We buy for one state's public transit agencies, whose bus and rail workshops fetch spare parts from a central store on hand trolleys. We invite tenders for an autonomous delivery robot with shelves that carries parts indoors between fixed stops.

1. About 100 a year, all alike, at a middle price.
2. Payload 100 kg: 55 kg on the lowest level and 15 kg on each of three levels above. Our crates are 600 x 400 x 320 mm: two stacked on the lowest level, one on each of the next two. The top level takes flat parcels.
3. At most 800 mm wide, 950 mm long and 2200 mm high with everything fitted, and able to turn round in a 1300 mm aisle.
4. Own mass 50 kg at most, as staff lift it into a van.
5. 5 km/h on level floors and 16 hours on one charge. Our chargers serve 36 V packs.
6. Level floors are sometimes wet from sweeping. There are dry ramps up to 6 degrees, 5 mm sills, 20 mm joints and worn hollows 10 mm deep.
7. A stop button that works without software and brings the robot to rest from full speed within 1 m, at any permitted load. Without power it must stay put on a ramp, yet a person must be able to push it away.
8. It must notice obstacles near the floor on all sides, out to 2 m.
9. The upper levels change height by hand, without tools, and bear a person leaning on the front edge with 200 N.
10. Our own fitters must be able to change wheels and batteries with hand tools; we may not tie repairs to one supplier.
11. It carries two of our positioning beacons upright on top, at least 450 mm apart (base 56 x 56 mm, 109 mm tall with antenna, two M3 holes 30 mm apart), and our corded USB code scanner.
12. The maker is a sheet-metal shop with a small machine room. There is no money for moulds or dies, and two fitters do the assembly.

**Design reasoning**

**What a tall load does to a small base**

The payload sits high. My mass tally gives 58.1 kg for the robot: base 15, wheels with brakes 8.4, rockers 3.1, castors 2.1, batteries 4.2, mast 10.3, shelves 13.4, electronics 1.6. With 100 kg aboard it weighs 1551 N, and I put the centre of mass about 0.85 m up, nearly over the middle of the base. With cargo on the shelves only, it rises to about 1.0 m.

Three cases govern. On a 6 degree ramp the pull is 1551 x sin 6 = 162 N. A full stop at 1.4 m/s2 moves the resultant 0.85 x 1.4 / 9.81 = 0.12 m forward. A person leaning on a shelf edge adds 200 N far out in front.

**Turning in 1300 mm**

A steered axle is the first candidate. With a wheelbase of 530 mm and 45 degrees of lock, the turning centre lies 530 mm to the side, so the outer flank of a 700 mm wide body sweeps a circle of over 1.7 m. That fails. Two driven wheels on one axle amidships turn on the spot, with a castor at each corner.

Each wheel needs 162 x 0.083 / 2 = 6.7 N m on the ramp, and 5 km/h on a 166 mm tyre is 160 rpm. A direct-drive hub motor, rated 8 N m with a 20 N m peak, covers both. A gearmotor would reach inboard, where I want controllers and batteries. Each motor carries a 22 N m spring-applied brake, so the pair holds 2 x 22 / 0.083 = 530 N without supply. A latching lever behind each wheel frees it for pushing.

**Keeping six wheels on a worn floor**

Six wheels on a rigid base leave the driven ones hanging over a hollow. Springs over the drive wheels press with a fixed force. For 162 N at a friction of 0.4 they need 405 N, and an empty robot of 570 N then has only 165 N left for four castors. I want tyre load that grows with cargo.

So on each side a rocker joins the drive wheel to the front castor and carries the frame on a cross shaft 131 mm ahead of the axle. The castor touches the floor 250 mm ahead when trailing, so the tyre takes (250 - 131) / 250 = 48% of the rocker's load. On the level the two tyres share about 500 N. Climbing 6 degrees with the load spread, the rockers carry about 775 N, of which the tyres take 369. Pulling the frame along 159 mm above the floor presses them down by 162 x 159 / 250 = 103 N more, so they need a friction of 0.34.

A fulcrum that far back lets the frame nod forward in a sharp stop. I therefore give the arm a second fulcrum: a rubber buffer 180 mm ahead of the axle, set 1.7 mm clear, which lands after 2 degrees. The tyre still has (250 - 180) / 250 = 28%. A hollow reaches that point at about 7 mm depth, and beyond it the arm rocks on the buffer. A hydraulic damper on the arm's nose, 200 N at most, slows the nod. A link from the shaft to a pin in the arm takes the thrust and keeps the arm upright.

In a full stop each rocker carries 1551 x (280 + 120) / 411 / 2 = 755 N at most. The arm is 20 mm 6061 plate, cut by laser and then milled. The shaft is 25 mm stainless tube, a size set by standard bushes rather than by stress.

**A mast behind the crates**

Four posts are the obvious rack. Two more posts with rails add about 7 kg and save about 4.1 kg of brackets, and they stand at the loading side. I choose two rear uprights with cantilevered shelves. If the person leans at a corner, one upright sees (441 N x 0.35 m + 131 x 0.37) / 2 + 200 x 0.69 = 239 N m. A 60 x 30 x 2 tube in 6063, less its bolt holes, has a section modulus of 4.1 cm3, so 58 MPa.

In front of each upright stands a slotted steel rail. Each shelf bracket hangs in it by three hooks, in steps of 70.5 mm: lift 10 mm and pull. Rails, brackets and shelves are S355, because thin hooks and 0.8 mm shelves need the strength and spot-weld well. A 1 mm panel across the upper mast stops it racking sideways.

**Folded sheet at a hundred a year**

This volume pays for no tooling, so the base is laser-cut 5052, folded and joined by M6 screws into clinch nuts, which need no spanner behind. Tray, two long ribs and two cross ribs make a box. The skirt closes front and sides in one strip. Sleeves inside the uprights stop the bolts crushing the 2 mm walls. The few odd shapes, sensor holders and rail blocks, are printed. Motors, castors, bushes, dampers, controllers, safety relay and sensors are bought.

Two 36 V, 12 Ah packs lie between the wheels. Mudguards keep spray off the boards. Fourteen range sensors look out through the skirt and rear panel. Two warning lamps stick to the skirt's front, over the holes for their leads. The harness climbs inside the left upright to the panel board beside the computer in the top beam. Each motor lead ends in a plug on the long rib. The stop button acts on a safety relay: the controllers brake first, then torque and brake supply are cut after 1.1 s.

**Putting it together**

Ribs, shaft and rockers are built as one unit and screwed to the tray. Castors and wheels follow, then electronics and batteries, uprights, skirt and rear panel, rails, beam and shelves. The deck slides in last from the front. The front buffers are set on a level floor, and the dampers are checked at the same time, since they are safety parts.

**Against the brief**

The changes asked for below are not in the model yet; stopping, detection of people and tipping hold up its release.

- Volume and shop: met, with no moulds or dies; the hours two fitters need for 100 a year are still to be worked out. Price: not costed.
- Payload and crates: met for room; strength under the full 100 kg is to be tested. Shelves have 621 mm between brackets and about 400 mm of height, the deck 741 mm. Deck screw heads stand 6 mm proud, so deck crates go in lengthwise between them.
- Size: met as drawn, about 705 x 822 x 1950 mm over strap loops and the scanner's hanging cable. It turns in a circle of about 1150 mm. The feet and laser scanners asked for below have 950 - 822 = 128 mm of length and 800 - 705 = 95 mm of width to share, and the turn must be checked with them.
- Own mass: missed, 58.1 kg against 50. Unhooking the shelves leaves 58.1 - 13.4 = 44.7 kg to lift, and 5.3 kg for the scanners, larger packs and feet asked for below; I ask the buyer if that will do.
- Speed: met, 160 rpm. Running time: missed, as 864 Wh / 53 W = 16.3 h leaves almost nothing for ageing packs, and two laser scanners at about 5 W each bring it down to 864 / 63 = 13.7 h. It needs larger packs, and a test with them. The packs suit 36 V chargers that give 42 V and at most 6.5 A, which the buyer has to confirm. Their own plugs don't fit the robot's three-pin socket, so each robot comes with a bridged plug for a fitter to put on the charger's lead.
- Ramps: torque met at peak, 6.7 N m and some rolling drag against 20. Of the 8 rated only 1.3 is left for that drag, so the motors' heat on repeated climbs is to be tested; grip to be tested. I expect the limit to be 8 degrees down with a spread load and 7 with the shelves loaded and the deck empty, so the robot is loaded from the bottom up.
- Sills: missed on wet floors from a standstill, else to be tested. Two front castors need about 320 N at 5 mm, a friction of 0.63 where I reckon with 0.4, so on a wet floor it will not get over and must back off for a run-up. Larger front castors, or a shaft nearer the axle, must be worked out. Joints: met on dry floors, where a castor sinks 1.4 mm; from a standstill that asks for a friction of 0.3, so wet floors are to be tested. Hollows: met for the drive wheels, with under 3 degrees of arm swing; in a hollow on one side only, a rear castor may hang clear, and how far the frame then rocks must be worked out.
- Stop: missed in part. Button and relay need no software, but the controllers' own firmware does the braking. With it the robot stops in 1.39² / 2.8 = 0.7 m; to be tested, above all with shelves only and on wet floors. Should it fail, the robot runs 1.5 m before the brakes shut. So the relay must cut the drive and shut the spring brakes at once, at a brake torque worked out and tested to stop within 1 m, hold on the ramp and tip no load.
- Holding and pushing: the brakes hold 530 N against 162 N; grip on the ramp is to be tested. The release levers meet the need to push on the level; latched on the ramp, they leave a person 162 N to hold, so it needs a release that shuts when let go.
- Obstacles: missed at the rear corners, close beside the rear half, and in a gap of 90 - 45 - 27 = 18 degrees at each front corner. The sensors reach 4 m, to be tested, but each sees only 27 degrees and none looks diagonally back, so the laser scanners must cover those gaps. The sensors sit below 200 mm, miss overhanging objects and are not safety-rated, so each route needs its own risk assessment. Safety-rated laser scanners must trip the stop relay while the robot can still halt short of a person, which raises the price.
- Shelf heights: met for all three. The warning lamps are wired and would tie the top shelf to one height, so they sit on the skirt.
- 200 N on an edge: to be tested, in the middle and at a corner. In the middle, the shelf edge reaches about 190 MPa, against 355. With two hooks to a bracket, a hook would reach 260 MPa there. At a corner one bracket takes 142 N m instead of 83, which would bend that hook for good at about 260 x 142 / 83 = 445 MPa. The third hook puts the bracket's heel 172 mm below the top hook's grip instead of 102, so a hook sees at most 445 x 102 / 172 = 264 MPa. The rail's web at a slot needs the same test.
- Wheels: met. A drive wheel comes off from below with two screws and a plug, and a front castor with its plate by two screws; the rear castors' nuts lie under the deck. Batteries: met, but 28 deck screws come out first. Free choice of supplier: not settled, as the hub motor with its brake still needs a second source.
- Beacons: met, 534 mm apart, though a tall parcel on the top shelf would shade them; for such parcels that shelf must hang lower, and reception be tested. Scanner: met for a head of 92 x 60 mm, with a cradle and USB lead; I ask the buyer for the real size.

One weakness remains outside the list. Empty, the robot tips forward at a pull of 570 x 0.29 / 1.84 = 90 N on the top shelf, or less, since the frame nods on its rockers first. Sideways, with the castors turned inward, it takes 570 x 0.25 / 1.84 = 77 N, and backward, with the rear castors turned forward, only 570 x 0.18 / 1.84 = 56 N. It could fall on someone, so it needs anti-tip feet ahead of the front castors, behind the rear ones and at the sides; their reach and ramp clearance have to be worked out.

design.py (build123d, millimetres) builds the pieces and their assembly, and ends with product, the parts list, where each made piece names the folder of its shop programs. Its other words: bodies: what moves as one, the first standing still; joins: how the copies of a body hold; joints: a tree, each at 0 in the pose drawn; stops: copies that meet at the end of a range; followers: pushed along until they touch; rolls: how it runs on the floor; cables: drawn only; order: each copy with the way it comes from, and how far; show: about six seconds of the product at work; along: threaded on before the wire is fixed; carries: the load of its use; yearly: how many are made in a year; spec: the ratings, loads, sizes and flows of such a product; drives: what moves each axis; tools: tool points with their payload. Part 1 of 4:

FILE: design.py
"""Autonomous shelf delivery robot: two braked hub wheels on rockers, four castors and three hook-in shelves for 100 kg.

The open side of the shelves is the front (-y); +x is the robot's left. The drive axle lies over y = 0.
"""
import math

from build123d import *


# ---------------------------------------------------------------- sizes
# Holes
CLEAR = {2.2: 2.4, 3: 3.4, 4: 4.5, 5: 5.5, 6: 6.6, 8: 9}  # ISO 273 clearance holes
PILOT = 1.7  # for a tapping screw 2.2 in nylon
CLINCH = {4: (5.4, 7.9, 2), 6: (8.7, 11, 4)}  # self-clinching nuts: shank, body, height
STANDOFF_D = 4.2
WASHER_T = 1.6

# Base
BASE_W, BASE_L = 650, 713
FRONT, REAR = -BASE_L / 2, BASE_L / 2
SKIRT_Z, SKIRT_T = 108, 2
DECK_Z, DECK_T = 236, 2.5
DECK_HOLE, DECK_GAP = 7, 1  # room for the scatter of the bent pieces below
ROOF_Z = DECK_Z - DECK_T
FACETS = ((22.5, 28), (45, 35.5))  # each front corner: angle and length
TIE_X = (-243, -81, 81, 243)  # screw pairs across the front and the rear
TIE_Y = (-245, -75, 95)  # and along the sides
TIE_HOLES = (18, 41)  # from the corner between skirt and deck
TIE_W, TIE_LEG, TIE_T = 22, 52, 2
TRAY_T, TRAY_INSET, TRAY_LIP, TRAY_LIP_L = 3, 11, 30, 400
TRAY_WALL, FRONT_WALL_L, SIDE_LIP_Y = 64, 545, (-195, -112)
WALL_WINDOW, WALL_PITCH, WALL_WINDOWS = (90, 28), 110, 4  # in the tray's front wall, behind the skirt
FLOOR_Z = SKIRT_Z + TRAY_T
RIB_X, RIB_T, RIB_FLANGE, RIB_TAB, RIB_EAR = 197, 3, 30, 44, 57
RIB_FACE, RIB_H = RIB_X + RIB_T, ROOF_Z - FLOOR_Z
RIB_FOOT_Y, RIB_SCREW_X, RIB_SCREW_Y = 150, 181, (170, 320)
RIB_PORT_Y, PORT_Z = 305, 198  # cable ports
CROSS_Y, CROSS_T, CROSS_FLANGE = 115, 2, 26
CROSS_HOLE, CROSS_SCREW_X, CROSS_SCREW_Z, CROSS_TAB = 17, 100, (134, 196), 28
CROSS_WINDOW, CROSS_WINDOW_X, CROSS_WINDOW_Z = 50, (75, 140), 150
BATTERY_X, LEAD_X, MOTOR_X = 38, 139, 165
CROSS_PORT_X = (-LEAD_X, -BATTERY_X, BATTERY_X, LEAD_X)
WELL_X, WELL_H, WHEEL_WELL_Y, CASTOR_WELL_Y = 204, 9, (-90, 101), (-365, -205)  # the tray's openings for the rocker's two ends; the castor's runs through the front bend
SOUND_AT, SOUND_ROW, SOUND_SLOTS = (115, -245), 40, (6, 3)  # beside the encoder board, clear of the wheels' spray
GUARD_T, GUARD_X, GUARD_TOP, GUARD_GAP, GUARD_FOOT, GUARD_ARM_X, GUARD_SCREW_X = 1, 310, 200, 1, 18, 243, 275  # mudguards

# Drive wheels: 6.5 inch hub motors
WHEEL_D, WHEEL_W, WHEEL_X = 166, 45, 279
AXLE_Z = WHEEL_D / 2
RIM_R, SPOKES, SPOKE_R = 70, 5, 57
BED_R, BED_W, DRUM_R, HUB_FACE, HUB_WALL = 66, 39, 61, 24, 17
IRON_R, MAGNET_R, MAGNETS, STATOR_R, SLOTS, STACK = 56.5, 53.3, 30, 52.6, 27, 28
AXLE_D, AXLE_FLAT, AXLE_END, AXLE_SHOULDER, AXLE_BORE = 16, 6.5, 72, 51, 8
BEARING_6002, BEARING_6003 = (15, 32, 9), (17, 35, 10)
BRAKE_R, BRAKE_BACK, BRAKE_MAGNET, BRAKE_COIL, BRAKE_ARMATURE, BRAKE_DISC, BRAKE_PLATE, BRAKE_GAP = 50, 48, 13.5, (30, 43, 9), 4.5, 3, 2, 0.2
LEVER_L, LEVER_W, LEVER_T, LEVER_EYE, LEVER_TAB, LEVER_GAP = 85, 14, 2, 24, 20, 0.2  # the brake's release lever
LEVER_REST, LEVER_SWING = 55, 25  # degrees from plumb toward the rear, and further up to free the wheel
GLAND_D, GLAND_H, GLAND_AT, MOTOR_CABLE_D, MOTOR_ARCH_Z, MOTOR_LOOP_Z = 12, 6, 7.5, 7, 172, 180  # the gland is placed from the brake's back
COUPLING_Y, COUPLING_Z, COUPLING_D, COUPLING_HOLE = 72, 128, 20, 20.2  # the motor's plug and socket, in the main rib behind the brake
COUPLING_FRONT, COUPLING_BACK, COUPLING_BORE, COUPLING_NUT, COUPLING_TAIL = 12, 16, 14, (24, 3), (34, 12)  # the plug's tail: how far out and up

# Suspension: on each side a rocker joins the drive wheel to the front castor, so all six wheels follow the floor and the cargo loads the tyres.
# A link from the cross shaft to a pin in its nose guides it, and it has two fulcrums. On even ground and over a crest its saddle bears on the shaft,
# and the tyre takes half of its load. In a hollow over 7 deep and at a ramp's foot the front buffer lands on its hump, and the tyre keeps over a quarter;
# the arm then rocks on the buffer, and the link follows it by up to 3 degrees more. The buffer's two nuts set its gap to 1.7, and take up the tyre's wear.
# A damper on the arm's nose keeps a stop from pitching the tall load over; it pushes only while the nose rises, with 200 N at most.
# On dry ground it takes ramps of 10 degrees up and 8 down with 100 kg spread over deck and shelves, and 13 up and 10 down with 100 kg on the deck.
# It is loaded from the bottom up: with cargo on the shelves only, 7 degrees is the limit. Its inertial sensor slows it to 0.5 m/s on ramps.
PIVOT_Y, PIVOT_Z = -131, 164
DIP, ROCK, DROOP = 2, 10, 5  # degrees about the shaft to the front and to the rear buffer, and about the pin down to the tray
LINK_L, LINK_TILT, LINK_W, LINK_EYE, LINK_WEB, LINK_BLEND = 94, 3, 45, 18, 14, 10
PIN_Y, PIN_Z = PIVOT_Y - LINK_L * math.cos(math.radians(LINK_TILT)), PIVOT_Z - LINK_L * math.sin(math.radians(LINK_TILT))
SHAFT_D, SHAFT_WALL, SHAFT_PLAY, SHAFT_END = 25, 2, 0.04, 294  # ground to f7
BUSH_D, BUSH_L, BUSH_FLANGE, BUSH_T = 28, 16.5, 35, 1.5  # wrapped, ISO 3547, in a seat H7
SHIM_T, END_PLAY = 1, 0.5  # DIN 988
CIRCLIP_T, CIRCLIP_B, CIRCLIP_LUG, GROOVE_D, GROOVE_W = 1.2, 3, 4.4, 23.9, 1.3  # DIN 471
ARM_X, ARM_T, ARM_EYE, ARM_CORNER = 218, 20, 31, 8
ARM_FACE = ARM_X + ARM_T / 2
ARM_LEG, ARM_HEEL_Z, ARM_NOSE_Z, ARM_THROAT, ARM_BELLY_Y, ARM_BACK_Y, ARM_BACK_Z = 52, 88, 137, (-222, 127.5), (-125, -78), (-68, -152), 154
ARM_WINDOW, ARM_WINDOWS = 24, ((-183, 146), (-34, 122), (-2, 116))
HUMP_Y, HUMP_R = -180, 20  # its centre is level with the shaft
SADDLE_D, SADDLE_L, SADDLE_BORE, SADDLE_PLAY = 32, 40, 25.1, 0.2  # the bush that the saddle bears on
PIN_PLAY, PIN_BORE, PIN_FLANGE_D, PIN_FLANGE_T, PIN_PITCH_D = 0.1, 12, 60, 6, 49  # hard anodising takes up half of the play
COLLAR_X = RIB_FACE + SADDLE_L
LINK_X = COLLAR_X + SHIM_T + END_PLAY + BUSH_T
GROOVE_X = LINK_X + LINK_W + BUSH_T + SHIM_T
CLAMP_GAP, CLAMP_PITCH, AXLE_PLAY, TAP_L, DRILL_L = 0.3, 34, 0.04, 20, 24
CLAMP_Z = AXLE_Z - AXLE_FLAT + CLAMP_GAP
CAP_L, CAP_W, CAP_T = 52, 20, 12  # its screws are tightened to 10 N m
BUFFER_D, BUFFER_H, BUFFER_STUD, BUFFER_NUT_T, BUFFER_ADJUST = 25, 10, 18, 3, 2.5
BUFFER_AT = ((HUMP_Y, PIVOT_Z + (PIVOT_Y - HUMP_Y) * math.sin(math.radians(DIP)) + HUMP_R), (0, 160))  # y and z of their faces, front and rear
STOP_T, STOP_L, STOP_LEG, STOP_CORNER, STOP_SCREW_Y, STOP_SCREW_Z = 3, 56, 25, 22, 18, 16
DAMPER_Y, DAMPER_D, DAMPER_L, DAMPER_STROKE, DAMPER_ROD, DAMPER_TIP, DAMPER_NUT = -270, 12, 62, 20, (4, 10), (8, 5), (14, 3)  # rod, tip and nut: across and along
DAMPER_SEAT_Z, DAMPER_SEAT_L, DAMPER_REACH, DAMPER_HOLE, DAMPER_SCREW_Y = 196, 32, 11, 12.2, 9  # its bracket
LEAD_IN = 0.5

# Castors: 75 x 25 rubber, plate 77 x 67
CASTOR_X, CASTOR_Y = 262, (-280, 250)
CASTOR_TRAIL = (216, 295, 150, 5)  # where each wheel trails: left front, left rear, right front, right rear
CASTOR_D, CASTOR_W, CASTOR_H, CASTOR_OFF, CASTOR_HUB, CASTOR_AXLE = 75, 25, 100, 30, 32, 8
CASTOR_PLATE, CASTOR_HOLES, CASTOR_T, CASTOR_RACE, CASTOR_RACE_H = (67, 77), (51.5, 61.5), 2.5, 50, 9
PEDAL_PIVOT, PEDAL_TIP, PEDAL_SWING = (-45, -19.75), (-90, -30), 15  # the tip passes under the skirt at the rocker's full swing
PAD_W, PAD_L, PAD_T, PAD_WINDOW = 80, 90, SKIRT_Z - CASTOR_H, 40
SEAT_L, SEAT_T, SEAT_REACH, SEAT_PITCH = 82, 6, 36, 56  # the front castors' plates on the rockers
SEAT_Z = CASTOR_H + SEAT_T

# Feet and uprights
FOOT_T, FOOT_TOP, FOOT_Y, FOOT_TOE = 3, 370, 230, 112
FOOT_X = BASE_W / 2 - SKIRT_T - FOOT_T
FOOT_ROWS_LOW, FOOT_ROWS_HIGH, FOOT_COLUMNS = (128, 196), (252, 307, 362), (124, 189, 239)
INNER_FLANGE, INNER_SCREW, INNER_PITCH = 32, 21, 24
UPRIGHT_W, UPRIGHT_D, UPRIGHT_WALL, UPRIGHT_Y, TOP_Z = 30, 60, 2, 324, 1839
UPRIGHT_X = FOOT_X - UPRIGHT_W / 2
UPRIGHT_IN, UPRIGHT_FRONT, UPRIGHT_BACK = FOOT_X - UPRIGHT_W, UPRIGHT_Y - UPRIGHT_D / 2, UPRIGHT_Y + UPRIGHT_D / 2
PAIR = 38  # between the two screws of a row on an upright, and of a strap loop
SLEEVE_D, SLEEVE_WALL, BEAM_SLEEVE_D, BEAM_SLEEVE_WALL, SLEEVE_PLAY = 12, 2.5, 8, 1.5, 0.2
SLEEVE_SHORT = 0.1  # at each end, so that the bolts clamp the tube's walls first
FLUSH_NUT_HOLE, FLUSH_NUT_HEAD, FLUSH_NUT_L, FOLD_T, FOLD_OUT = 6, 8, 8.5, 1.3, 1  # countersunk rivet nut M4 as set
FOLD_END = UPRIGHT_WALL + FOLD_T
MAST_PORT_Z, BEAM_PORT_Z = 160, 1697
BREATHER_D, BREATHER_Z = 6, 378  # in the left upright's front, above the foot plate

# Top beam, back panel and side plates
BEAM_Z, BEAM_T, BEAM_LIP, BEAM_ROWS = 1660, 1.5, 24, (1677, 1717, 1757)
BEAM_PORTS = ((225, 1690),)  # for the buttons
VENT_L, VENT_W, VENT_PITCH, VENTS, BACK_VENT_X = 30, 6, 14, 9, -200
COVER_T, COVER_SCREW_X, COVER_SCREW_Y = 2, (-200, -70, 70, 200), 308
BACK_Z, BACK_T, BACK_LIP, BACK_ROWS = 1194, 1, 20, (1240, 1410, 1580, 1737)
PLATE_T, SIDE_PLATE_Z, BUTTON_PLATE_Z, BUTTON_PLATE_Y, BUTTON_NOTCH_Z = 2, 1645, 1506, 234, 1771
SHIELD_X, SHIELD_Y, SHIELD_Z, SHIELD_FOOT, SHIELD_SCREW_Z = 210, 247, (1624, 1756), 20, (1680, 1740)  # the buttons' guard

# Rails and shelves
RAIL_Y, RAIL_D, RAIL_T, RAIL_Z = 222, 26, 2, DECK_Z + 2
SHELF_Z = (993, 1416, 1839)
BRACKET_LIP = 3.2
RAIL_TOP = SHELF_Z[-1] + BRACKET_LIP
SLOT_PITCH, SLOT_W, SLOT_H, SLOT_ROWS, SLOT_DROP, SLOT_X = 70.5, 2.8, 24, 21, 18, 6.5
SPACER_Z, SPACER_D, SPACER_WALL = (1213, 1495, 1777, 1821), 10, 2
RIVNUT_HOLE, RIVNUT_HEAD, RIVNUT_HEAD_T, RIVNUT_L = 7, 10, 1, 9.5  # M5 as set
SPACER_L = UPRIGHT_FRONT - RIVNUT_HEAD_T - RAIL_Y - RAIL_T
BLOCK_W, BLOCK_H, BLOCK_TONGUE, BLOCK_PLAY = 33, 34, 10, 0.5
BRACKET_T, BRACKET_L, BRACKET_TIP, BRACKET_ROOT, BRACKET_KNEE, BRACKET_NOSE = 2, 589, 19, 195, (200, 80), 1
BRACKET_X = UPRIGHT_X + SLOT_X
HOOKS, HOOK_NECK, HOOK_DROP, HOOK_L, HOOK_GAP = 3, 13, 10, 11, RAIL_T + 0.6
SHELF_W, SHELF_D, SHELF_T, SHELF_EDGE, SHELF_RETURN = 2 * BRACKET_X - BRACKET_T, 574, 0.8, 16, 9
SHELF_FRONT = RAIL_Y - BRACKET_L + BRACKET_NOSE
BAY_Y, TAB_PITCH, TAB_W, TAB_SLOT, TAB_PLAY = (94, 294, 494), 120, 16, 2, 0.8  # from the shelf's front edge
EAR_H, EAR_DROP = 6, 10  # the ends of the front and rear edges
SHELF_SCREW = (56, 9)
STIFFENER_Y, STIFFENER_W, STIFFENER_H, STIFFENER_FOOT, STIFFENER_L = (194, 394), 32, 12, 11, 616

# Strap loops
LOOP_L, LOOP_W, LOOP_H, LOOP_T, LOOP_ROOT, LOOP_SLOPE = 56, 18, 18, 1.5, 24, 75
LOOP_Z, LOOP_X, LOOP_Y, LOOP_MAST_Z = 160, 246, -253, (1152, 1811)

# Range sensors and battery gauges
SENSOR_Z, SENSOR_X, SENSOR_Y, SENSOR_LOW = 199, (-175, 0, 175), -98, (-304, 138)
SENSOR_PITCH, SENSOR_RISE, WINDOW, WINDOW_DROP = 12.7, 1.5, (8, 5), 2.5
MODULE, MODULE_SOCKET = (17.5, 13, 1), (6, 4.5, 4.5)
HOLDER, HOLDER_FRONT, HOLDER_PLAY = (21, 17, 9), 1.6, 0.4
GAUGE_Y, GAUGE_Z, GAUGE_PITCH, GAUGE_LIGHTS = -172, 199, 20, 5
PIPE_D, PIPE_HEAD, PIPE_L = 4, 6, 6

# Controls, lamps, beacons and scanner
BUTTON_Y, BUTTON_Z, KEY_Y, KEY_Z = 271, (1733, 1694), (259, 282), 1642
BUTTON_BEZEL, BUTTON_H, BUTTON_D, BUTTON_HOLE, BUTTON_BLOCK, BUTTON_DEPTH, BUTTON_TRAVEL = 29.5, 16, 22, 22.3, (40, 30), 52, 4
KEY_HEAD, KEY_H, KEY_CAP, KEY_D, KEY_HOLE, KEY_DEPTH, KEY_TRAVEL = 17, 5, 13, 12, 12.2, 18, 1.5
CONTACT_PITCH, KEY_TAG = 12, 5
PANEL_Z, SWITCH_X, RESET_X, SOCKET_X = 162, 130, 100, -120
SOCKET_D, SOCKET_HOLE, SOCKET_FRONT, SOCKET_BACK = 16, 16.2, 11.5, 12  # GX16
BREAKER_X, BREAKER, BREAKER_NECK, BREAKER_KNOB, BREAKER_TRAVEL = -160, (38, 33, 45), 9, (6, 10, 8), 5  # the knob's stem, head and height
BREAKER_POLES, BREAKER_STUD = (19, 18), 8  # from pole to pole, and from line to load
LAMP_X, LAMP_Z, LAMP_HOLE, LAMP, LAMP_PITCH = 78, 143, 8, (72, 15, 4), 23  # their leads pass the windows in the tray's front wall
CLIP, CLIP_HOLE = (14, 14, 9), 4
SCANNER_PORT_AT, SCANNER_CLIP_Y, SCANNER_CLIP_Z = (266, 330), 322, (1590, 1290, 990, 690)  # the scanner's lead runs down the left upright
P_CLIP_W, P_CLIP_T, P_CLIP_HOLE, P_CLIP_END = 10, 1.2, 4.4, 5
HARNESS_CLIP, HARNESS_CLIP_AT = (10, 13), (205, 330)  # bore, and from its axis to the screw
BEACON_X, BEACON, BEACON_SCREWS, BEACON_SCREW_Y = 267, (56, 56, 8), 30, 10
ANTENNA_AT, ANTENNA_H, MIC_AT, MIC_H = (22, 12), 1950 - TOP_Z - COVER_T, (-16, -20), 36
SCANNER_AT, SCANNER_HEAD, SCANNER_GRIP, SCANNER_LEAN = (233, 394, 960), (92, 60, 46), (32, 116), 15
SCANNER_SLACK = ((284, 375, 640), (335, 410, 645), (355, 440, 660), (360, 445, 690), (340, 435, 725), (280, 410, 770), (215, 395, 805))  # its cable hangs in a loop
CRADLE, CRADLE_T, CRADLE_SLOT, CRADLE_SCREW_Z = (74, 72, 56), 2, 40, (916, 940)

# Supply, controllers and boards
BATTERY, OUTLET, OUTLET_Y, HANDLE = (76, 224, 70), (20, 16, 18), 90, (20, 76, 20)
FOAM, END_FOAM, FOAM_SQUEEZE = (150, 40, 4), (60, 16, 4), 1  # the end pads press 27 N on a pack
BATTERY_Z = FLOOR_Z + FOAM[2] - FOAM_SQUEEZE
STRAP_Y, STRAP_W, STRAP_T, STRAP_PLAY, STRAP_SCREW_X, STRAP_L = 55, 25, 2, 0.3, 94, 212
DRIVER, DRIVER_AT, DRIVER_EARS, DRIVER_PLUG_Y, DRIVER_PLUG_H = (60, 96, 30), ((LEAD_X + MOTOR_X) / 2, -40), 74, 40, 6
RELAY, RELAY_AT, RELAY_EARS, RELAY_PLUG_Y = (45, 100, 60), (140, 245), 112, 28  # the safety relay
PCB_T, PCB_CORNER, PCB_HOLE, PCB_STANDOFF, GAUGE_STANDOFF = 1.6, 2, 3.2, 12, 8
POWER_BOARD, POWER_HOLES, POWER_Y = (200, 140), [(x, y) for x in (-94, 0, 94) for y in (-50, 64)], 235
POWER_PLUGS = {"battery 1": (-72, -57), "battery 2": (-40, -57), "right drive": (40, -57), "left drive": (66, -57), "right brake": (86, -40), "left brake": (86, -30),
               "charger": (-66, 62), "rear sensors": (-46, 62), "link": (-21, 62), "reset": (12, 62), "switch": (28, 62), "mast": (62, 62), "safety": (95, 38)}
ENCODER_BOARD, ENCODER_HOLES, ENCODER_Y = (110, 80), [(x, y) for x in (-50, 50) for y in (-35, 35)], -230
ENCODER_PLUGS = {"right drive": (-32, 33), "link": (0, 33), "left drive": (32, 33), "right sensors": (-30, -33), "left sensors": (30, -33),
                 "right lamp": (-10, -33), "left lamp": (10, -33)}
GAUGE_BOARD, GAUGE_HOLES = (110, 32), [(-50, 0), (50, 0)]
GAUGE_PLUGS = [(13 * k, 11) for k in range(-3, 4)]  # the bus in the middle, and six sensors
PANEL_BOARD, PANEL_HOLES, PANEL_AT = (100, 60), [(x, y) for x in (-45, 45) for y in (-25, 25)], (110, 1750)
PANEL_PLUGS = {"left beacon": (-28, 23), "right beacon": (26, 23), "mast": (-21, -23), "buttons": (18, -23), "computer": (24, 2)}
COMPUTER, COMPUTER_HOLES, COMPUTER_AT = (85, 56), [(x - 10, y) for x in (-29, 29) for y in (-24.5, 24.5)], (-40, 1750)  # 58 x 49 pattern
COMPUTER_HEADER = (-10, 24.5)

# Cargo
FLAT_CARTON, TALL_CARTON, CARD_T = (490, 600, 156), (520, 370, 380), 3
DECK_LOAD_Y, SHELF_LOAD_Y, TALL_LOAD_AT, TALL_LOAD_TURN = -5, -25, (15, 48), -7

# ---------------------------------------------------------------- places
ON = (Align.CENTER, Align.CENTER, Align.MIN)
UNDER = (Align.CENTER, Align.CENTER, Align.MAX)
SIDES = (1, -1)  # left, right
OVER = Rot(180, 0, 0)


def facing(x, y, z, heading):
    """A place on an upright face: z points out along the heading, y points up."""
    return Pos(x, y, z) * Rot(0, 0, heading + 90) * Rot(90, 0, 0)


def front(x, y, z):
    return facing(x, y, z, -90)


def rear(x, y, z):
    return facing(x, y, z, 90)


def flank(side, x, y, z):
    """Looking outward on the left (1) or the right (-1)."""
    return facing(side * x, y, z, 90 - 90 * side)


def half_turn(side):
    """The right side's copy is the left one's, turned about the base's middle."""
    return Rot(0, 0, 90 - 90 * side)


def at(places, *offsets):
    return [place * Pos(*offset) for place in places for offset in offsets]


def behind(places, grip):
    """On the far face of a stack, looking the other way."""
    return [place * Pos(0, 0, -grip) * OVER for place in places]


def corner_points(inset):
    """The three bends of the left front corner, so far inside the skirt's face."""
    x, y = BASE_W / 2 - sum(length * math.cos(math.radians(angle)) for angle, length in FACETS), FRONT
    before, points = 0, []
    for angle, length in (*FACETS, (90, 0)):
        mean, half = math.radians(before + angle) / 2, math.radians(angle - before) / 2
        points.append((x - inset * math.sin(mean) / math.cos(half), y + inset * math.cos(mean) / math.cos(half)))
        x, y, before = x + length * math.cos(math.radians(angle)), y + length * math.sin(math.radians(angle)), angle
    return points


def base_points(inset, back):
    left = [*corner_points(inset), (BASE_W / 2 - inset, back)]
    return [(-x, y) for x, y in reversed(left)] + left


def facet_places(side):
    bends = corner_points(0)
    return [facing(side * (a[0] + b[0]) / 2, (a[1] + b[1]) / 2, SENSOR_Z, side * angle - 90) for a, b, (angle, _) in zip(bends, bends[1:], FACETS)]


def skirt_screws(ties):
    return at(ties, *[(0, -hole, SKIRT_T) for hole in TIE_HOLES])


def deck_screws(ties):
    return [place * Rot(-90, 0, 0) for place in at(ties, *[(0, DECK_T, -hole) for hole in TIE_HOLES])]


def loop_screws(loops):
    return at(loops, (-PAIR / 2, 0, LOOP_T), (PAIR / 2, 0, LOOP_T))


# Ties: the inner corner between skirt and deck, where an angle bracket or a rib's end takes two pairs of screws
SKIRT_TIES = [front(x, FRONT + SKIRT_T, ROOF_Z) for x in TIE_X[1:3]] + [flank(s, BASE_W / 2 - SKIRT_T, y, ROOF_Z) for s in SIDES for y in TIE_Y]
PANEL_TIES = [rear(x, REAR - SKIRT_T, ROOF_Z) for x in TIE_X[1:3]]
RIB_TIES = {s: [front(s * TIE_X[-1], FRONT + SKIRT_T, ROOF_Z), rear(s * TIE_X[-1], REAR - SKIRT_T, ROOF_Z)] for s in SIDES}
BRACKET_TIES = SKIRT_TIES + PANEL_TIES
FRONT_RIB_TIES, REAR_RIB_TIES = ([RIB_TIES[s][end] for s in SIDES] for end in (0, 1))
DECK_SCREWS = deck_screws(BRACKET_TIES + FRONT_RIB_TIES + REAR_RIB_TIES)

PAIR_Y = (UPRIGHT_Y - PAIR / 2, UPRIGHT_Y + PAIR / 2)
FOOT_SCREWS = {s: [[flank(s, BASE_W / 2, y, z) for y in FOOT_COLUMNS] for z in FOOT_ROWS_LOW] for s in SIDES}
UPRIGHT_BOLTS = {s: [flank(s, BASE_W / 2 if z < ROOF_Z else FOOT_X + FOOT_T, y, z) for z in FOOT_ROWS_LOW + FOOT_ROWS_HIGH for y in PAIR_Y] for s in SIDES}
UPRIGHT_HOLES = {s: [flank(s, FOOT_X, y, z) for z in FOOT_ROWS_LOW + FOOT_ROWS_HIGH for y in PAIR_Y] for s in SIDES}
RAIL_BOLTS = [flank(s, FOOT_X + FOOT_T, FOOT_COLUMNS[-1], z) for s in SIDES for z in FOOT_ROWS_HIGH]
BEAM_SCREWS = {s: [flank(s, FOOT_X + PLATE_T, y, z) for z in BEAM_ROWS for y in PAIR_Y] for s in SIDES}
BACK_SCREWS = [rear(s * UPRIGHT_X, UPRIGHT_BACK + BACK_T, z) for s in SIDES for z in BACK_ROWS]
COVER_SCREWS = [Pos(x, COVER_SCREW_Y, TOP_Z + COVER_T) for x in COVER_SCREW_X]
CRADLE_SCREWS = [rear(UPRIGHT_X, UPRIGHT_BACK + CRADLE_T, z) for z in CRADLE_SCREW_Z]
RAIL_SCREWS = [front(s * UPRIGHT_X, RAIL_Y, z) for s in SIDES for z in SPACER_Z]
RIVET_NUTS = [front(s * UPRIGHT_X, UPRIGHT_FRONT, z) for s in SIDES for z in SPACER_Z]

CASTORS = [Pos(s * CASTOR_X, y, CASTOR_H) for s in SIDES for y in CASTOR_Y]
FORKS = [place * Rot(0, 0, trail - 180) for place, trail in zip(CASTORS, CASTOR_TRAIL)]
CASTOR_BOLTS = [place * OVER for place in at(CASTORS, *[(i * CASTOR_HOLES[0] / 2, j * CASTOR_HOLES[1] / 2, -CASTOR_T) for i in SIDES for j in SIDES])]
CASTOR_NUTS = [Pos(p.position.X, p.position.Y, FLOOR_Z if p.position.Y > 0 else SEAT_Z) for p in CASTOR_BOLTS]
RIB_SCREWS = {s: [Pos(s * RIB_SCREW_X, j * y, SKIRT_Z) * OVER for j in SIDES for y in RIB_SCREW_Y] for s in SIDES}
CROSS_FLOOR_SCREWS = {j: [Pos(s * CROSS_SCREW_X, j * (CROSS_Y + CROSS_HOLE), SKIRT_Z) * OVER for s in SIDES] for j in SIDES}
CROSS_END_SCREWS = {j: [flank(s, RIB_FACE, j * (CROSS_Y + CROSS_HOLE), z) for s in SIDES for z in CROSS_SCREW_Z] for j in SIDES}
INNER_SCREWS = {s: [Pos(s * (UPRIGHT_IN - INNER_SCREW), UPRIGHT_Y + j * INNER_PITCH / 2, SKIRT_Z) * OVER for j in SIDES] for s in SIDES}
GUARD_Y = (WHEEL_WELL_Y[0] - GUARD_T - GUARD_GAP, WHEEL_WELL_Y[1] + GUARD_T + GUARD_GAP)
GUARD_SCREWS = {s: [Pos(s * GUARD_SCREW_X, y - j * GUARD_FOOT / 2, FLOOR_Z + GUARD_T) for y, j in zip(GUARD_Y, SIDES)] for s in SIDES}

PIVOTS = [flank(s, 0, PIVOT_Y, PIVOT_Z) for s in SIDES]  # z runs outward along the cross shaft
PINS = [flank(s, 0, PIN_Y, PIN_Z) for s in SIDES]
JOURNALS = [place for pair in zip(PIVOTS, PINS) for place in pair]
LINKS = [flank(s, LINK_X, (PIVOT_Y + PIN_Y) / 2, (PIVOT_Z + PIN_Z) / 2) * Rot(0, 0, s * LINK_TILT) for s in SIDES]
PIN_HOLES = [(i * PIN_PITCH_D / math.sqrt(8), j * PIN_PITCH_D / math.sqrt(8)) for i in SIDES for j in SIDES]
PIN_SCREWS = at(PINS, *[(*hole, ARM_FACE + PIN_FLANGE_T) for hole in PIN_HOLES])
BUSHES = [place for journal in JOURNALS for place in (journal * Pos(0, 0, LINK_X) * OVER, journal * Pos(0, 0, LINK_X + LINK_W))]
SHIMS = [journal * Pos(0, 0, x) for journal, inner in zip(JOURNALS, (RIB_FACE, COLLAR_X) * 2) for x in (inner, GROOVE_X - SHIM_T)]
SEAT_SCREWS = [Pos(s * ARM_X, CASTOR_Y[0] + j * SEAT_PITCH / 2, CASTOR_H) * OVER for s in SIDES for j in SIDES]
BUFFERS = [Pos(s * ARM_X, y, z + BUFFER_H) * half_turn(s) for s in SIDES for y, z in BUFFER_AT]
STOP_SEATS = [buffer * Pos(0, 0, lift) for buffer, lift in zip(BUFFERS, (BUFFER_ADJUST + BUFFER_NUT_T, 0) * 2)]
STOP_HOLES, DAMPER_HOLES = ([facing(RIB_X - ARM_X, j * y, STOP_SCREW_Z, 180) for j in SIDES] for y in (STOP_SCREW_Y, DAMPER_SCREW_Y))
STOP_SCREWS = [seat * hole for seat in STOP_SEATS for hole in STOP_HOLES]
DAMPERS, DAMPER_SEATS = ([Pos(s * ARM_X, DAMPER_Y, z) * half_turn(s) for s in SIDES] for z in (ARM_NOSE_Z + DAMPER_TIP[1] + DAMPER_STROKE, DAMPER_SEAT_Z))
DAMPER_SCREWS = [seat * hole for seat in DAMPER_SEATS for hole in DAMPER_HOLES]
HUBS = [half_turn(s) * Pos(WHEEL_X, 0, AXLE_Z) * Rot(0, 90, 0) for s in SIDES]
LEVERS = [hub * Pos(0, 0, -BRAKE_BACK - LEVER_GAP - LEVER_T) * Rot(0, 0, s * LEVER_REST) for s, hub in zip(SIDES, HUBS)]
COUPLINGS, BLANKS = ([flank(s, RIB_FACE, j * COUPLING_Y, COUPLING_Z) for s in SIDES] for j in SIDES)
CAP_Z = AXLE_Z - AXLE_FLAT - CAP_T
CAP_SCREWS = [Pos(s * ARM_X, j * CLAMP_PITCH / 2, CAP_Z) * OVER for s in SIDES for j in SIDES]

STRAP_SCREWS = [Pos(s * STRAP_SCREW_X, j * STRAP_Y, FLOOR_Z + STRAP_T) for j in SIDES for s in SIDES]
FOAM_PADS = [Pos(0, j * STRAP_Y, FLOOR_Z) for j in SIDES]
END_PADS = [facing(0, j * CROSS_Y, BATTERY_Z + BATTERY[2] / 2, -90 * j) for j in SIDES]
DRIVERS = [Pos(s * DRIVER_AT[0], DRIVER_AT[1], FLOOR_Z) for s in SIDES]
DRIVER_SCREWS = at(DRIVERS, *[(i * DRIVER_EARS / 2, -i * DRIVER[1] / 3, 3) for i in SIDES])
RELAY_PLACE = Pos(*RELAY_AT, FLOOR_Z)
RELAY_SCREWS = at([RELAY_PLACE], *[(0, j * RELAY_EARS / 2, 3) for j in SIDES])
POWER_PLACE, ENCODER_PLACE = Pos(0, POWER_Y, SKIRT_Z + PCB_STANDOFF), Pos(0, ENCODER_Y, SKIRT_Z + PCB_STANDOFF)
PANEL_PLACE, COMPUTER_PLACE = (rear(x, UPRIGHT_FRONT + GAUGE_STANDOFF, z) for x, z in (PANEL_AT, COMPUTER_AT))
TRAY_POSTS = at([POWER_PLACE], *POWER_HOLES) + at([ENCODER_PLACE], *ENCODER_HOLES)
PANEL_POSTS, COMPUTER_POSTS = at([PANEL_PLACE], *PANEL_HOLES), at([COMPUTER_PLACE], *COMPUTER_HOLES)

FRONT_SENSORS = [front(x, FRONT, SENSOR_Z) for x in SENSOR_X]
SIDE_SENSORS = {s: [*facet_places(s), flank(s, BASE_W / 2, *SENSOR_LOW), flank(s, BASE_W / 2, SENSOR_Y, SENSOR_Z)] for s in SIDES}
SKIRT_SENSORS = FRONT_SENSORS + SIDE_SENSORS[1] + SIDE_SENSORS[-1]
REAR_SENSORS = [rear(x, REAR, SENSOR_Z) for x in SENSOR_X]
SENSORS = SKIRT_SENSORS + REAR_SENSORS
SENSOR_SCREWS = [(i * SENSOR_PITCH / 2, SENSOR_RISE, 0) for i in SIDES]
GAUGES = [flank(s, BASE_W / 2, GAUGE_Y, GAUGE_Z) for s in SIDES] + [rear(0, REAR, PANEL_Z)]
LIGHTS = [((k - (GAUGE_LIGHTS - 1) / 2) * GAUGE_PITCH, 0) for k in range(GAUGE_LIGHTS)]
GAUGE_POSTS = [place * OVER for place in at(GAUGES, *GAUGE_HOLES)]

SKIRT_LOOPS = [front(s * LOOP_X, FRONT, LOOP_Z) for s in SIDES] + [flank(s, BASE_W / 2, LOOP_Y, LOOP_Z) for s in SIDES]
FOOT_LOOPS = [flank(s, BASE_W / 2, UPRIGHT_Y, LOOP_Z) for s in SIDES]
MAST_LOOPS = [flank(s, FOOT_X + PLATE_T * (z > SIDE_PLATE_Z), UPRIGHT_Y, z) for s in SIDES for z in LOOP_MAST_Z]
BACK_LOOPS = [rear(s * UPRIGHT_X, UPRIGHT_BACK + BACK_T * (z > BACK_Z), z) * Rot(0, 0, 90) for s in SIDES for z in LOOP_MAST_Z]
LOOPS = SKIRT_LOOPS + FOOT_LOOPS + MAST_LOOPS + BACK_LOOPS
BACK_NUT_Z = [z + i * PAIR / 2 for z in LOOP_MAST_Z for i in SIDES] + list(BACK_ROWS)
FLUSH_NUTS = {s: [flank(s, FOOT_X, y, z) for z in LOOP_MAST_Z for y in PAIR_Y] + [rear(s * UPRIGHT_X, UPRIGHT_BACK, z) for z in BACK_NUT_Z + list(CRADLE_SCREW_Z) * (s > 0)] for s in SIDES}

BUTTONS = [flank(1, FOOT_X + PLATE_T, BUTTON_Y, z) for z in BUTTON_Z]
KEYS = [flank(1, FOOT_X + PLATE_T, y, KEY_Z) for y in KEY_Y] + [rear(x, REAR, PANEL_Z) for x in (RESET_X, SWITCH_X)]
SOCKET, BREAKER_PLACE = (rear(x, REAR - SKIRT_T, PANEL_Z) for x in (SOCKET_X, BREAKER_X))
BEACONS = [Pos(s * BEACON_X, UPRIGHT_Y, TOP_Z + COVER_T) for s in SIDES]
BEACON_HOLES = [(i * BEACON_SCREWS / 2, BEACON_SCREW_Y) for i in SIDES]
LAMPS = [front(s * LAMP_X, FRONT, LAMP_Z) for s in SIDES]
SHELVES = [Pos(0, SHELF_FRONT, z) for z in SHELF_Z]
SHELF_SCREWS = [flank(s, BRACKET_X + BRACKET_T / 2, SHELF_FRONT + SHELF_SCREW[0], z - SHELF_SCREW[1]) for z in SHELF_Z for s in SIDES]
CLIPS = [flank(1, UPRIGHT_IN, SCANNER_CLIP_Y, z) for z in SCANNER_CLIP_Z]
SHIELD_SCREWS = [front(SHIELD_X - SHIELD_FOOT / 2, UPRIGHT_FRONT - BEAM_T, z) for z in SHIELD_SCREW_Z]
TAB_Y = [y - i * TAB_PITCH / 2 for y in BAY_Y for i in SIDES]
HARNESS_PLACE = Pos(*HARNESS_CLIP_AT, BEAM_Z + BEAM_T) * Rot(0, 0, 90)
CLIP_SCREWS = at([HARNESS_PLACE], (HARNESS_CLIP[1], 0, 2 * P_CLIP_T))

RIB_PORTS = {s: [flank(s, RIB_FACE, y, PORT_Z) for y in (-RIB_PORT_Y, RIB_PORT_Y)] for s in SIDES}
CROSS_PORTS = {j: [facing(x, j * (CROSS_Y + CROSS_T), PORT_Z, 90 * j) for x in CROSS_PORT_X] for j in SIDES}
MAST_PORT = facing(UPRIGHT_IN - FOOT_T, UPRIGHT_Y, MAST_PORT_Z, 180)
BEAM_GROMMETS = [facing(UPRIGHT_IN - BEAM_T, UPRIGHT_Y, BEAM_PORT_Z, 180)] + [front(x, UPRIGHT_FRONT, z) for x, z in BEAM_PORTS]
SCANNER_PORT = Pos(*SCANNER_PORT_AT, BEAM_Z) * OVER
# Grommets: hole, bore, flange, sheet
BASE_GROMMET, BEAM_GROMMET = (20, 15, 25, RIB_T), (16, 12, 21, BEAM_T)
BAY_GROMMET, SCANNER_GROMMET = (28, 22, 34, CROSS_T), (25, 20, 30, BEAM_T)  # an XT60 and a USB-A plug pass them
GROMMET_LIP = 0.7


# ---------------------------------------------------------------- sketches that several pieces share
def bent(t, *points):
    """The section of a sheet t thick whose middle runs through the points; every bend has an inside radius of t."""
    points = [Vector(point) for point in points]
    lefts = [Vector(0, 0, 1).cross(b - a).normalized() for a, b in zip(points, points[1:])]
    mitres = [(m + n) / (1 + m.dot(n)) * t / 2 for m, n in zip(lefts[:1] + lefts, lefts + lefts[-1:])]
    with BuildSketch() as section:
        Polygon(*[p - m for p, m in zip(points, mitres)], *[p + m for p, m in zip(points, mitres)][::-1], align=None)
        for corner, mitre, before, after in zip(points[1:], mitres[1:], lefts, lefts[1:]):
            inward = mitre * math.copysign(1, before.cross(after).Z)
            fillet(section.vertices().sort_by_distance(corner + inward)[0], t)
            fillet(section.vertices().sort_by_distance(corner - inward)[0], 2 * t)
    return section.sketch


def base_outline(inset, radius):
    with BuildSketch() as outline:
        Polygon(*base_points(inset, REAR - inset), align=None)
        fillet(outline.vertices(), radius)
    return outline.sketch


def holes(places, d, depth=8):
    """Holes through the wall that each place lies on."""
    return [place * Solid.make_cylinder(d / 2, 2 * depth, Plane.XY.offset(-depth)) for place in places]


def sensor_cutout():
    with BuildSketch() as cutout:
        with Locations((0, -WINDOW_DROP)):
            RectangleRounded(*WINDOW, 1.5)
        with Locations(*SENSOR_SCREWS):
            Circle(CLEAR[2.2] / 2)
    return cutout.sketch


def gauge_cutout():
    with BuildSketch() as cutout:
        with Locations(*LIGHTS):
            Circle(PIPE_D / 2)
        with Locations(*GAUGE_HOLES):
            Circle(STANDOFF_D / 2)
    return cutout.sketch

# ---------------------------------------------------------------- base
def make_floor_tray():
    """The front wall and the lips stiffen it and back the skirt. The rockers' ends reach down through its sides."""
    t, edge_x, edge_y = TRAY_T, BASE_W / 2 - TRAY_INSET, REAR - TRAY_INSET
    z, top, high = SKIRT_Z + t / 2, SKIRT_Z + TRAY_LIP, SKIRT_Z + TRAY_WALL
    with BuildPart() as tray:
        with BuildSketch(Plane.XY.offset(SKIRT_Z)):
            with Locations((0, CASTOR_WELL_Y[1])):
                RectangleRounded(2 * edge_x, edge_y - CASTOR_WELL_Y[1], 5, align=(Align.CENTER, Align.MIN))
        extrude(amount=t)
        wall = FRONT + SKIRT_T + t / 2
        extrude(Plane.YZ * bent(t, (wall, high), (wall, z), (0, z)), FRONT_WALL_L / 2, both=True)
        with BuildSketch(Plane.XZ.offset(-wall)):
            with Locations((0, (FLOOR_Z + t + high) / 2)), GridLocations(WALL_PITCH, 0, WALL_WINDOWS, 1):
                SlotOverall(*WALL_WINDOW)
        extrude(amount=t, both=True, mode=Mode.SUBTRACT)
        lip = BASE_W / 2 - SKIRT_T - t / 2
        extrude(Plane.XZ.offset(-SIDE_LIP_Y[0]) * bent(t, (-lip, top), (-lip, z), (lip, z), (lip, top)), SIDE_LIP_Y[1] - SIDE_LIP_Y[0], dir=(0, 1, 0))
        lip = edge_y + 1.5 * t
        extrude(Plane.YZ * bent(t, (0, z), (lip, z), (lip, top)), TRAY_LIP_L / 2, both=True)
        lip = edge_x + 1.5 * t  # the rear side lips take the foot plates
        extrude(Plane.XZ.offset(-FOOT_TOE) * bent(t, (-lip, top), (-lip, z), (lip, z), (lip, top)), FOOT_COLUMNS[-1] + FOOT_COLUMNS[0] - 2 * FOOT_TOE, dir=(0, 1, 0))
        with BuildSketch(Plane.XY.offset(SKIRT_Z)):
            for near, far in (WHEEL_WELL_Y, CASTOR_WELL_Y):
                with Locations((WELL_X, near)):
                    RectangleRounded(BASE_W / 2, far - near, 4, align=Align.MIN)
            mirror(about=Plane.YZ)
            with Locations(SOUND_AT), GridLocations(VENT_PITCH, SOUND_ROW, *SOUND_SLOTS):  # let the sounder be heard, and drain the bay
                SlotOverall(VENT_L, VENT_W, rotation=90)
        extrude(amount=WELL_H, mode=Mode.SUBTRACT)
        add(holes([p for s in SIDES for p in RIB_SCREWS[s] + CROSS_FLOOR_SCREWS[s] + INNER_SCREWS[s]], CLEAR[6]), mode=Mode.SUBTRACT)
        add(holes([place for place in CASTOR_NUTS if place.position.Y > 0], CLEAR[8]), mode=Mode.SUBTRACT)
        add(holes(STRAP_SCREWS + at(FOOT_SCREWS[1][0] + FOOT_SCREWS[-1][0], (0, 0, -4)), CLINCH[6][0], 6), mode=Mode.SUBTRACT)
        add(holes(DRIVER_SCREWS + RELAY_SCREWS + GUARD_SCREWS[1] + GUARD_SCREWS[-1] + loop_screws(SKIRT_LOOPS[:2]), CLINCH[4][0]), mode=Mode.SUBTRACT)
        add(holes(TRAY_POSTS, STANDOFF_D, PCB_STANDOFF), mode=Mode.SUBTRACT)
    return tray.part


def make_main_rib():
    """Carries the cross shaft and walls the electronics off from the wheels. It serves both sides, so it has the rocker's holes at both ends."""
    t, half, end = RIB_T, REAR - SKIRT_T, REAR - TRAY_INSET
    tab_top, home = RIB_H - 2 * t - 2, Pos(-RIB_X, 0, -FLOOR_Z)
    with BuildPart() as rib:
        extrude(Plane.XZ * bent(t, (t / 2, 3 * t), (t / 2, RIB_H - t / 2), (RIB_EAR, RIB_H - t / 2)), end, both=True)
        Box(t, 2 * (RIB_FOOT_Y - t), 3 * t, align=(Align.MIN, Align.CENTER, Align.MIN))
        for j in SIDES:  # the feet turn inward, clear of the rocker
            extrude(Plane.XZ.offset(-j * RIB_FOOT_Y) * bent(t, (t - RIB_FLANGE, t / 2), (t / 2, t / 2), (t / 2, 3 * t)), end - RIB_FOOT_Y, dir=(0, j, 0))
        extrude(Plane.XY.offset(tab_top - RIB_TAB) * bent(t, (RIB_EAR, t / 2 - half), (t / 2, t / 2 - half), (t / 2, half - t / 2), (RIB_EAR, half - t / 2)), RIB_TAB, dir=(0, 0, 1))
        with BuildSketch(Plane.XY.offset(RIB_H)):  # the top flange is wide only under the deck's screws
            with Locations((RIB_FLANGE, 0)):
                RectangleRounded(RIB_EAR, 2 * (half - TIE_LEG), 6, align=(Align.MIN, Align.CENTER))
        extrude(amount=-t, mode=Mode.SUBTRACT)
        with BuildSketch(Plane.YZ.offset(t)):
            with Locations(*[(j * PIVOT_Y, PIVOT_Z - FLOOR_Z) for j in SIDES]):
                Circle(SHAFT_D / 2)  # reamed
            with Locations(*{(j * p.position.Y, p.position.Z - FLOOR_Z) for j in SIDES for p in STOP_SCREWS + CROSS_END_SCREWS[1]}):
                Circle(CLEAR[6] / 2)
            with Locations(*[(j * p.position.Y, p.position.Z - FLOOR_Z) for j in SIDES for p in DAMPER_SCREWS[:2]]):
                Circle(CLEAR[4] / 2)
            with Locations(*[(j * COUPLING_Y, COUPLING_Z - FLOOR_Z) for j in SIDES]):
                Circle(COUPLING_HOLE / 2)
        extrude(amount=-t, mode=Mode.SUBTRACT)
        add(holes([home * place for place in RIB_PORTS[1]], BASE_GROMMET[0], t), mode=Mode.SUBTRACT)
        add(holes([home * place for place in RIB_SCREWS[1] + skirt_screws(RIB_TIES[1]) + deck_screws(RIB_TIES[1])], CLINCH[6][0]), mode=Mode.SUBTRACT)
    return rib.part


def make_cross_rib():
    """A wall of the battery bay, which props the deck."""
    t = CROSS_T
    with BuildPart() as rib:
        extrude(Plane.YZ * bent(t, (CROSS_FLANGE, t / 2), (t / 2, t / 2), (t / 2, RIB_H - t / 2), (CROSS_FLANGE, RIB_H - t / 2)), RIB_X - 3 * t, both=True)
        end = RIB_X - t / 2
        for z in CROSS_SCREW_Z:  # the cross shaft passes between the tabs
            extrude(Plane.XY.offset(z - FLOOR_Z) * bent(t, (-end, CROSS_FLANGE), (-end, t / 2), (end, t / 2), (end, CROSS_FLANGE)), CROSS_TAB / 2, both=True)
        home = Pos(0, -CROSS_Y, -FLOOR_Z)
        add(holes([home * place for place in CROSS_FLOOR_SCREWS[1] + CROSS_END_SCREWS[1]], CLINCH[6][0]), mode=Mode.SUBTRACT)
        add(holes([home * place for place in CROSS_PORTS[1]], BAY_GROMMET[0]), mode=Mode.SUBTRACT)
        add(holes([rear(s * x, t, CROSS_WINDOW_Z - FLOOR_Z) for s in SIDES for x in CROSS_WINDOW_X], CROSS_WINDOW), mode=Mode.SUBTRACT)
    return rib.part


def make_mudguard(side):
    """A hood over the drive wheel, against the main rib. The rocker passes beside its front wall."""
    t, (fore, aft) = GUARD_T, GUARD_Y
    top, floor, inner, outer = GUARD_TOP - t / 2, FLOOR_Z + t / 2, RIB_FACE + GUARD_GAP, GUARD_X - 3 * t
    with BuildPart() as guard:
        wall = side * (GUARD_X - t / 2)
        extrude(Plane.XZ.offset(-fore - 3 * t) * bent(t, (side * inner, top), (wall, top), (wall, FLOOR_Z + t)), aft - fore - 6 * t, dir=(0, 1, 0))
        for y, j, start in ((fore, -1, GUARD_ARM_X), (aft, 1, inner)):
            wall = y - j * t / 2
            extrude(Plane.YZ.offset(side * start) * bent(t, (0, top), (wall, top), (wall, floor), (y + j * GUARD_FOOT, floor)), outer - start, dir=(side, 0, 0))
        add(holes(GUARD_SCREWS[side], CLEAR[4]), mode=Mode.SUBTRACT)
    return guard.part


def make_left_mudguard():
    return make_mudguard(1)


def make_right_mudguard():
    return make_mudguard(-1)


def make_castor_pad():
    with BuildPart() as pad:
        with BuildSketch():
            RectangleRounded(PAD_W, PAD_L, 14)
            Circle(PAD_WINDOW / 2, mode=Mode.SUBTRACT)
            with GridLocations(*CASTOR_HOLES, 2, 2):
                Circle(CLEAR[8] / 2, mode=Mode.SUBTRACT)
        extrude(amount=PAD_T)
    return pad.part


def make_skirt():
    """Front, both faceted corners and both sides in one strip."""
    with BuildPart() as skirt:
        extrude(Plane.XY.offset(SKIRT_Z) * bent(SKIRT_T, *base_points(SKIRT_T / 2, REAR)), ROOF_Z - SKIRT_Z, dir=(0, 0, 1))
        feet = [p for s in SIDES for p in FOOT_SCREWS[s][0] + FOOT_SCREWS[s][1] + UPRIGHT_BOLTS[s][:4]]
        add(holes(skirt_screws(SKIRT_TIES + FRONT_RIB_TIES) + feet, CLEAR[6]), mode=Mode.SUBTRACT)
        add(holes(loop_screws(SKIRT_LOOPS[:2] + FOOT_LOOPS), CLEAR[4]) + holes(loop_screws(SKIRT_LOOPS[2:]), CLINCH[4][0]) + holes(LAMPS, LAMP_HOLE), mode=Mode.SUBTRACT)
        extrude([face for place in SKIRT_SENSORS for face in (place * sensor_cutout()).faces()], 2 * SKIRT_T, both=True, mode=Mode.SUBTRACT)
        extrude([face for place in GAUGES[:2] for face in (place * gauge_cutout()).faces()], 2 * SKIRT_T, both=True, mode=Mode.SUBTRACT)
    return skirt.part


def make_rear_panel():
    with BuildPart() as panel:
        with Locations((0, REAR - SKIRT_T / 2, SKIRT_Z)):
            Box(BASE_W - 2 * SKIRT_T - 1, SKIRT_T, ROOF_Z - SKIRT_Z, align=ON)
        add(holes(skirt_screws(PANEL_TIES + REAR_RIB_TIES), CLEAR[6]), mode=Mode.SUBTRACT)
        add(holes([*KEYS[2:], BREAKER_PLACE], KEY_HOLE) + holes([SOCKET], SOCKET_HOLE), mode=Mode.SUBTRACT)
        extrude([face for place in REAR_SENSORS for face in (place * sensor_cutout()).faces()], 2 * SKIRT_T, both=True, mode=Mode.SUBTRACT)
        extrude(GAUGES[2] * gauge_cutout(), 2 * SKIRT_T, both=True, mode=Mode.SUBTRACT)
    return panel.part


def make_deck():
    with BuildPart() as deck:
        with BuildSketch(Plane.XY.offset(ROOF_Z)):
            add(base_outline(0, 2 * SKIRT_T))
            for side in SIDES:  # room for foot plate and upright; the deck slides out to the front
                with Locations((side * BASE_W / 2, REAR)):
                    RectangleRounded(2 * (BASE_W / 2 - FOOT_X + DECK_GAP), 2 * (REAR - FOOT_Y + DECK_GAP), 1.5, mode=Mode.SUBTRACT)
                    RectangleRounded(2 * (BASE_W / 2 - UPRIGHT_IN + FOOT_T + DECK_GAP), 2 * (REAR - UPRIGHT_FRONT + DECK_GAP), 2, mode=Mode.SUBTRACT)
        extrude(amount=DECK_T)
        add(holes(DECK_SCREWS, DECK_HOLE), mode=Mode.SUBTRACT)
    return deck.part


def make_angle_bracket():
    t = TIE_T
    with BuildPart() as bracket:
        extrude(Plane.YZ * bent(t, (-TIE_LEG, -t / 2), (-t / 2, -t / 2), (-t / 2, -TIE_LEG)), TIE_W / 2, both=True)
        add(holes(skirt_screws([Location()]) + deck_screws([Location()]), CLINCH[6][0]), mode=Mode.SUBTRACT)
    return bracket.part


def make_strap_loop():
    t, rise = LOOP_T, LOOP_H - LOOP_T
    crown = LOOP_ROOT / 2 - rise / math.tan(math.radians(LOOP_SLOPE))
    left = [(-LOOP_L / 2, t / 2), (-LOOP_ROOT / 2, t / 2), (-crown, t / 2 + rise)]
    with BuildPart() as loop:
        extrude(Plane.XZ * bent(t, *left, *[(-x, z) for x, z in reversed(left)]), LOOP_W / 2, both=True)
        fillet(loop.edges().filter_by(Axis.Z).filter_by(lambda edge: abs(edge.center().X) > LOOP_L / 2 - 1), 4)
        with GridLocations(PAIR, 0, 2, 1):
            Hole(CLEAR[4] / 2)
    return loop.part


def make_sensor_holder():
    """The module drops into the slot; two screws pass through the skirt and the module into the back."""
    width, height, depth = HOLDER
    slot = MODULE[2] + HOLDER_PLAY
    with BuildPart() as holder:
        with BuildSketch():
            with Locations((0, -WINDOW_DROP)):
                RectangleRounded(width, height, 1.5)
        extrude(amount=-depth)
        floor = -WINDOW_DROP - MODULE[1] / 2 - HOLDER_PLAY / 2
        upward = (Align.CENTER, Align.MIN, Align.MAX)
        with Locations((0, floor, -HOLDER_FRONT)):
            Box(MODULE[0] + 2 * HOLDER_PLAY, height, slot, align=upward, mode=Mode.SUBTRACT)
        with Locations((0, -WINDOW_DROP - WINDOW[1] / 2 - 1, 0)):
            Box(WINDOW[0], height, depth, align=upward, mode=Mode.SUBTRACT)  # for the optics and the socket
        with Locations(*SENSOR_SCREWS):
            Hole(PILOT / 2)
            Cylinder(CLEAR[2.2] / 2, HOLDER_FRONT, align=UNDER, mode=Mode.SUBTRACT)
    return holder.part


def make_foam(width, length, thickness):
    with BuildPart() as pad:
        with BuildSketch():
            RectangleRounded(width, length, 6)
        extrude(amount=thickness)
    return pad.part


def make_battery_pad():
    return make_foam(*FOAM)


def make_battery_end_pad():
    return make_foam(*END_FOAM)


def make_battery_strap():
    t, wall = STRAP_T, BATTERY_X + BATTERY[0] / 2 + STRAP_PLAY + STRAP_T / 2
    top = BATTERY_Z + BATTERY[2] - FLOOR_Z + t / 2
    with BuildPart() as strap:
        extrude(Plane.XZ * bent(t, (-STRAP_L / 2, t / 2), (-wall, t / 2), (-wall, top), (wall, top), (wall, t / 2), (STRAP_L / 2, t / 2)), STRAP_W / 2, both=True)
        with GridLocations(2 * STRAP_SCREW_X, 0, 2, 1):
            Hole(CLEAR[6] / 2)
    return strap.part


# ---------------------------------------------------------------- suspension
def stop_face(y, level, centre, swing):
    """The point over y of an edge of the arm which lies flat at that level when the arm has swung so far about the centre."""
    tilt = math.radians(swing)
    return y, centre[1] + (level - centre[1] - (y - centre[0]) * math.sin(tilt)) / math.cos(tilt)


def eye_tangent(y, z):
    """Where a line from the point meets the top of the arm's eye."""
    angle = math.atan2(z - PIN_Z, y - PIN_Y) + math.copysign(math.acos(ARM_EYE / math.hypot(y - PIN_Y, z - PIN_Z)), y - PIN_Y)
    return PIN_Y + ARM_EYE * math.cos(angle), PIN_Z + ARM_EYE * math.sin(angle)


def arm_outline():
    """The arm from the side, as (y, z)."""
    nose, heel, leg = CASTOR_Y[0] - SEAT_L / 2, CASTOR_Y[0] + SEAT_L / 2, ARM_LEG / 2
    below = [ARM_THROAT, *[stop_face(y, FLOOR_Z, (PIN_Y, PIN_Z), -DROOP) for y in ARM_BELLY_Y], (-leg, ARM_HEEL_Z)]
    aft = [*[stop_face(y, BUFFER_AT[1][1], (PIVOT_Y, PIVOT_Z), ROCK) for y in (leg, -leg)], *[(y, ARM_BACK_Z) for y in ARM_BACK_Y]]
    fore = [(PIN_Y - ARM_EYE, ARM_NOSE_Z), (nose, ARM_NOSE_Z)]  # the flat under the damper
    with BuildSketch() as outline:
        Polygon((nose, SEAT_Z), (heel, SEAT_Z), *below, (-leg, CLAMP_Z), (leg, CLAMP_Z), *aft, eye_tangent(*aft[-1]), (PIN_Y - ARM_EYE, PIN_Z), *fore, align=None)
        for corner in [*below, *aft, *fore]:
            fillet(outline.vertices().sort_by_distance((*corner, 0))[0], ARM_CORNER)
        with Locations(Location((HUMP_Y, PIVOT_Z), -90)):
            Circle(HUMP_R)
        fillet(outline.vertices().sort_by_distance((HUMP_Y, PIVOT_Z, 0))[:2], ARM_CORNER)
        with Locations((PIN_Y, PIN_Z)):
            Circle(ARM_EYE)
            Circle(SHAFT_D / 2, mode=Mode.SUBTRACT)
        with Locations((PIVOT_Y, PIVOT_Z + SADDLE_PLAY)):
            Circle(SADDLE_D / 2 + SADDLE_PLAY, mode=Mode.SUBTRACT)
        with Locations((0, AXLE_Z)):
            Circle((AXLE_D + AXLE_PLAY) / 2, mode=Mode.SUBTRACT)
            Rectangle(AXLE_D + AXLE_PLAY, AXLE_D, align=(Align.CENTER, Align.MAX), mode=Mode.SUBTRACT)
    return outline.sketch


# The arm's tapped holes, from its middle plane: M8 for cap and castor plate from below, M6 for the pin right through
ARM_FOOT_HOLES = [Pos(-ARM_X, 0, lift) * place for places, lift in ((CAP_SCREWS[:2], CLAMP_Z - CAP_Z), (SEAT_SCREWS[:2], SEAT_T)) for place in places]
ARM_SIDE_HOLES = [Pos(-ARM_X - PIN_FLANGE_T, 0, 0) * place for place in PIN_SCREWS[:4]]


def make_rocker_arm():
    """Its leg takes the motor's axle, its nose the front castor, its eye the pin and its hump the front buffer. It serves both sides."""
    with BuildPart() as arm:
        extrude(Plane.YZ * arm_outline(), ARM_T / 2, both=True)
        chamfer(arm.edges().filter_by(GeomType.CIRCLE).filter_by(lambda edge: abs(edge.radius - SHAFT_D / 2) < 0.01), LEAD_IN)
        with Locations(*ARM_FOOT_HOLES):
            Cylinder(8 / 2, TAP_L, align=UNDER, mode=Mode.SUBTRACT)
            Cylinder(6.8 / 2, DRILL_L, align=UNDER, mode=Mode.SUBTRACT)
        add(holes(ARM_SIDE_HOLES, 6, ARM_T) + holes([flank(1, 0, y, z) for y, z in ARM_WINDOWS], ARM_WINDOW, ARM_T), mode=Mode.SUBTRACT)
    return arm.part
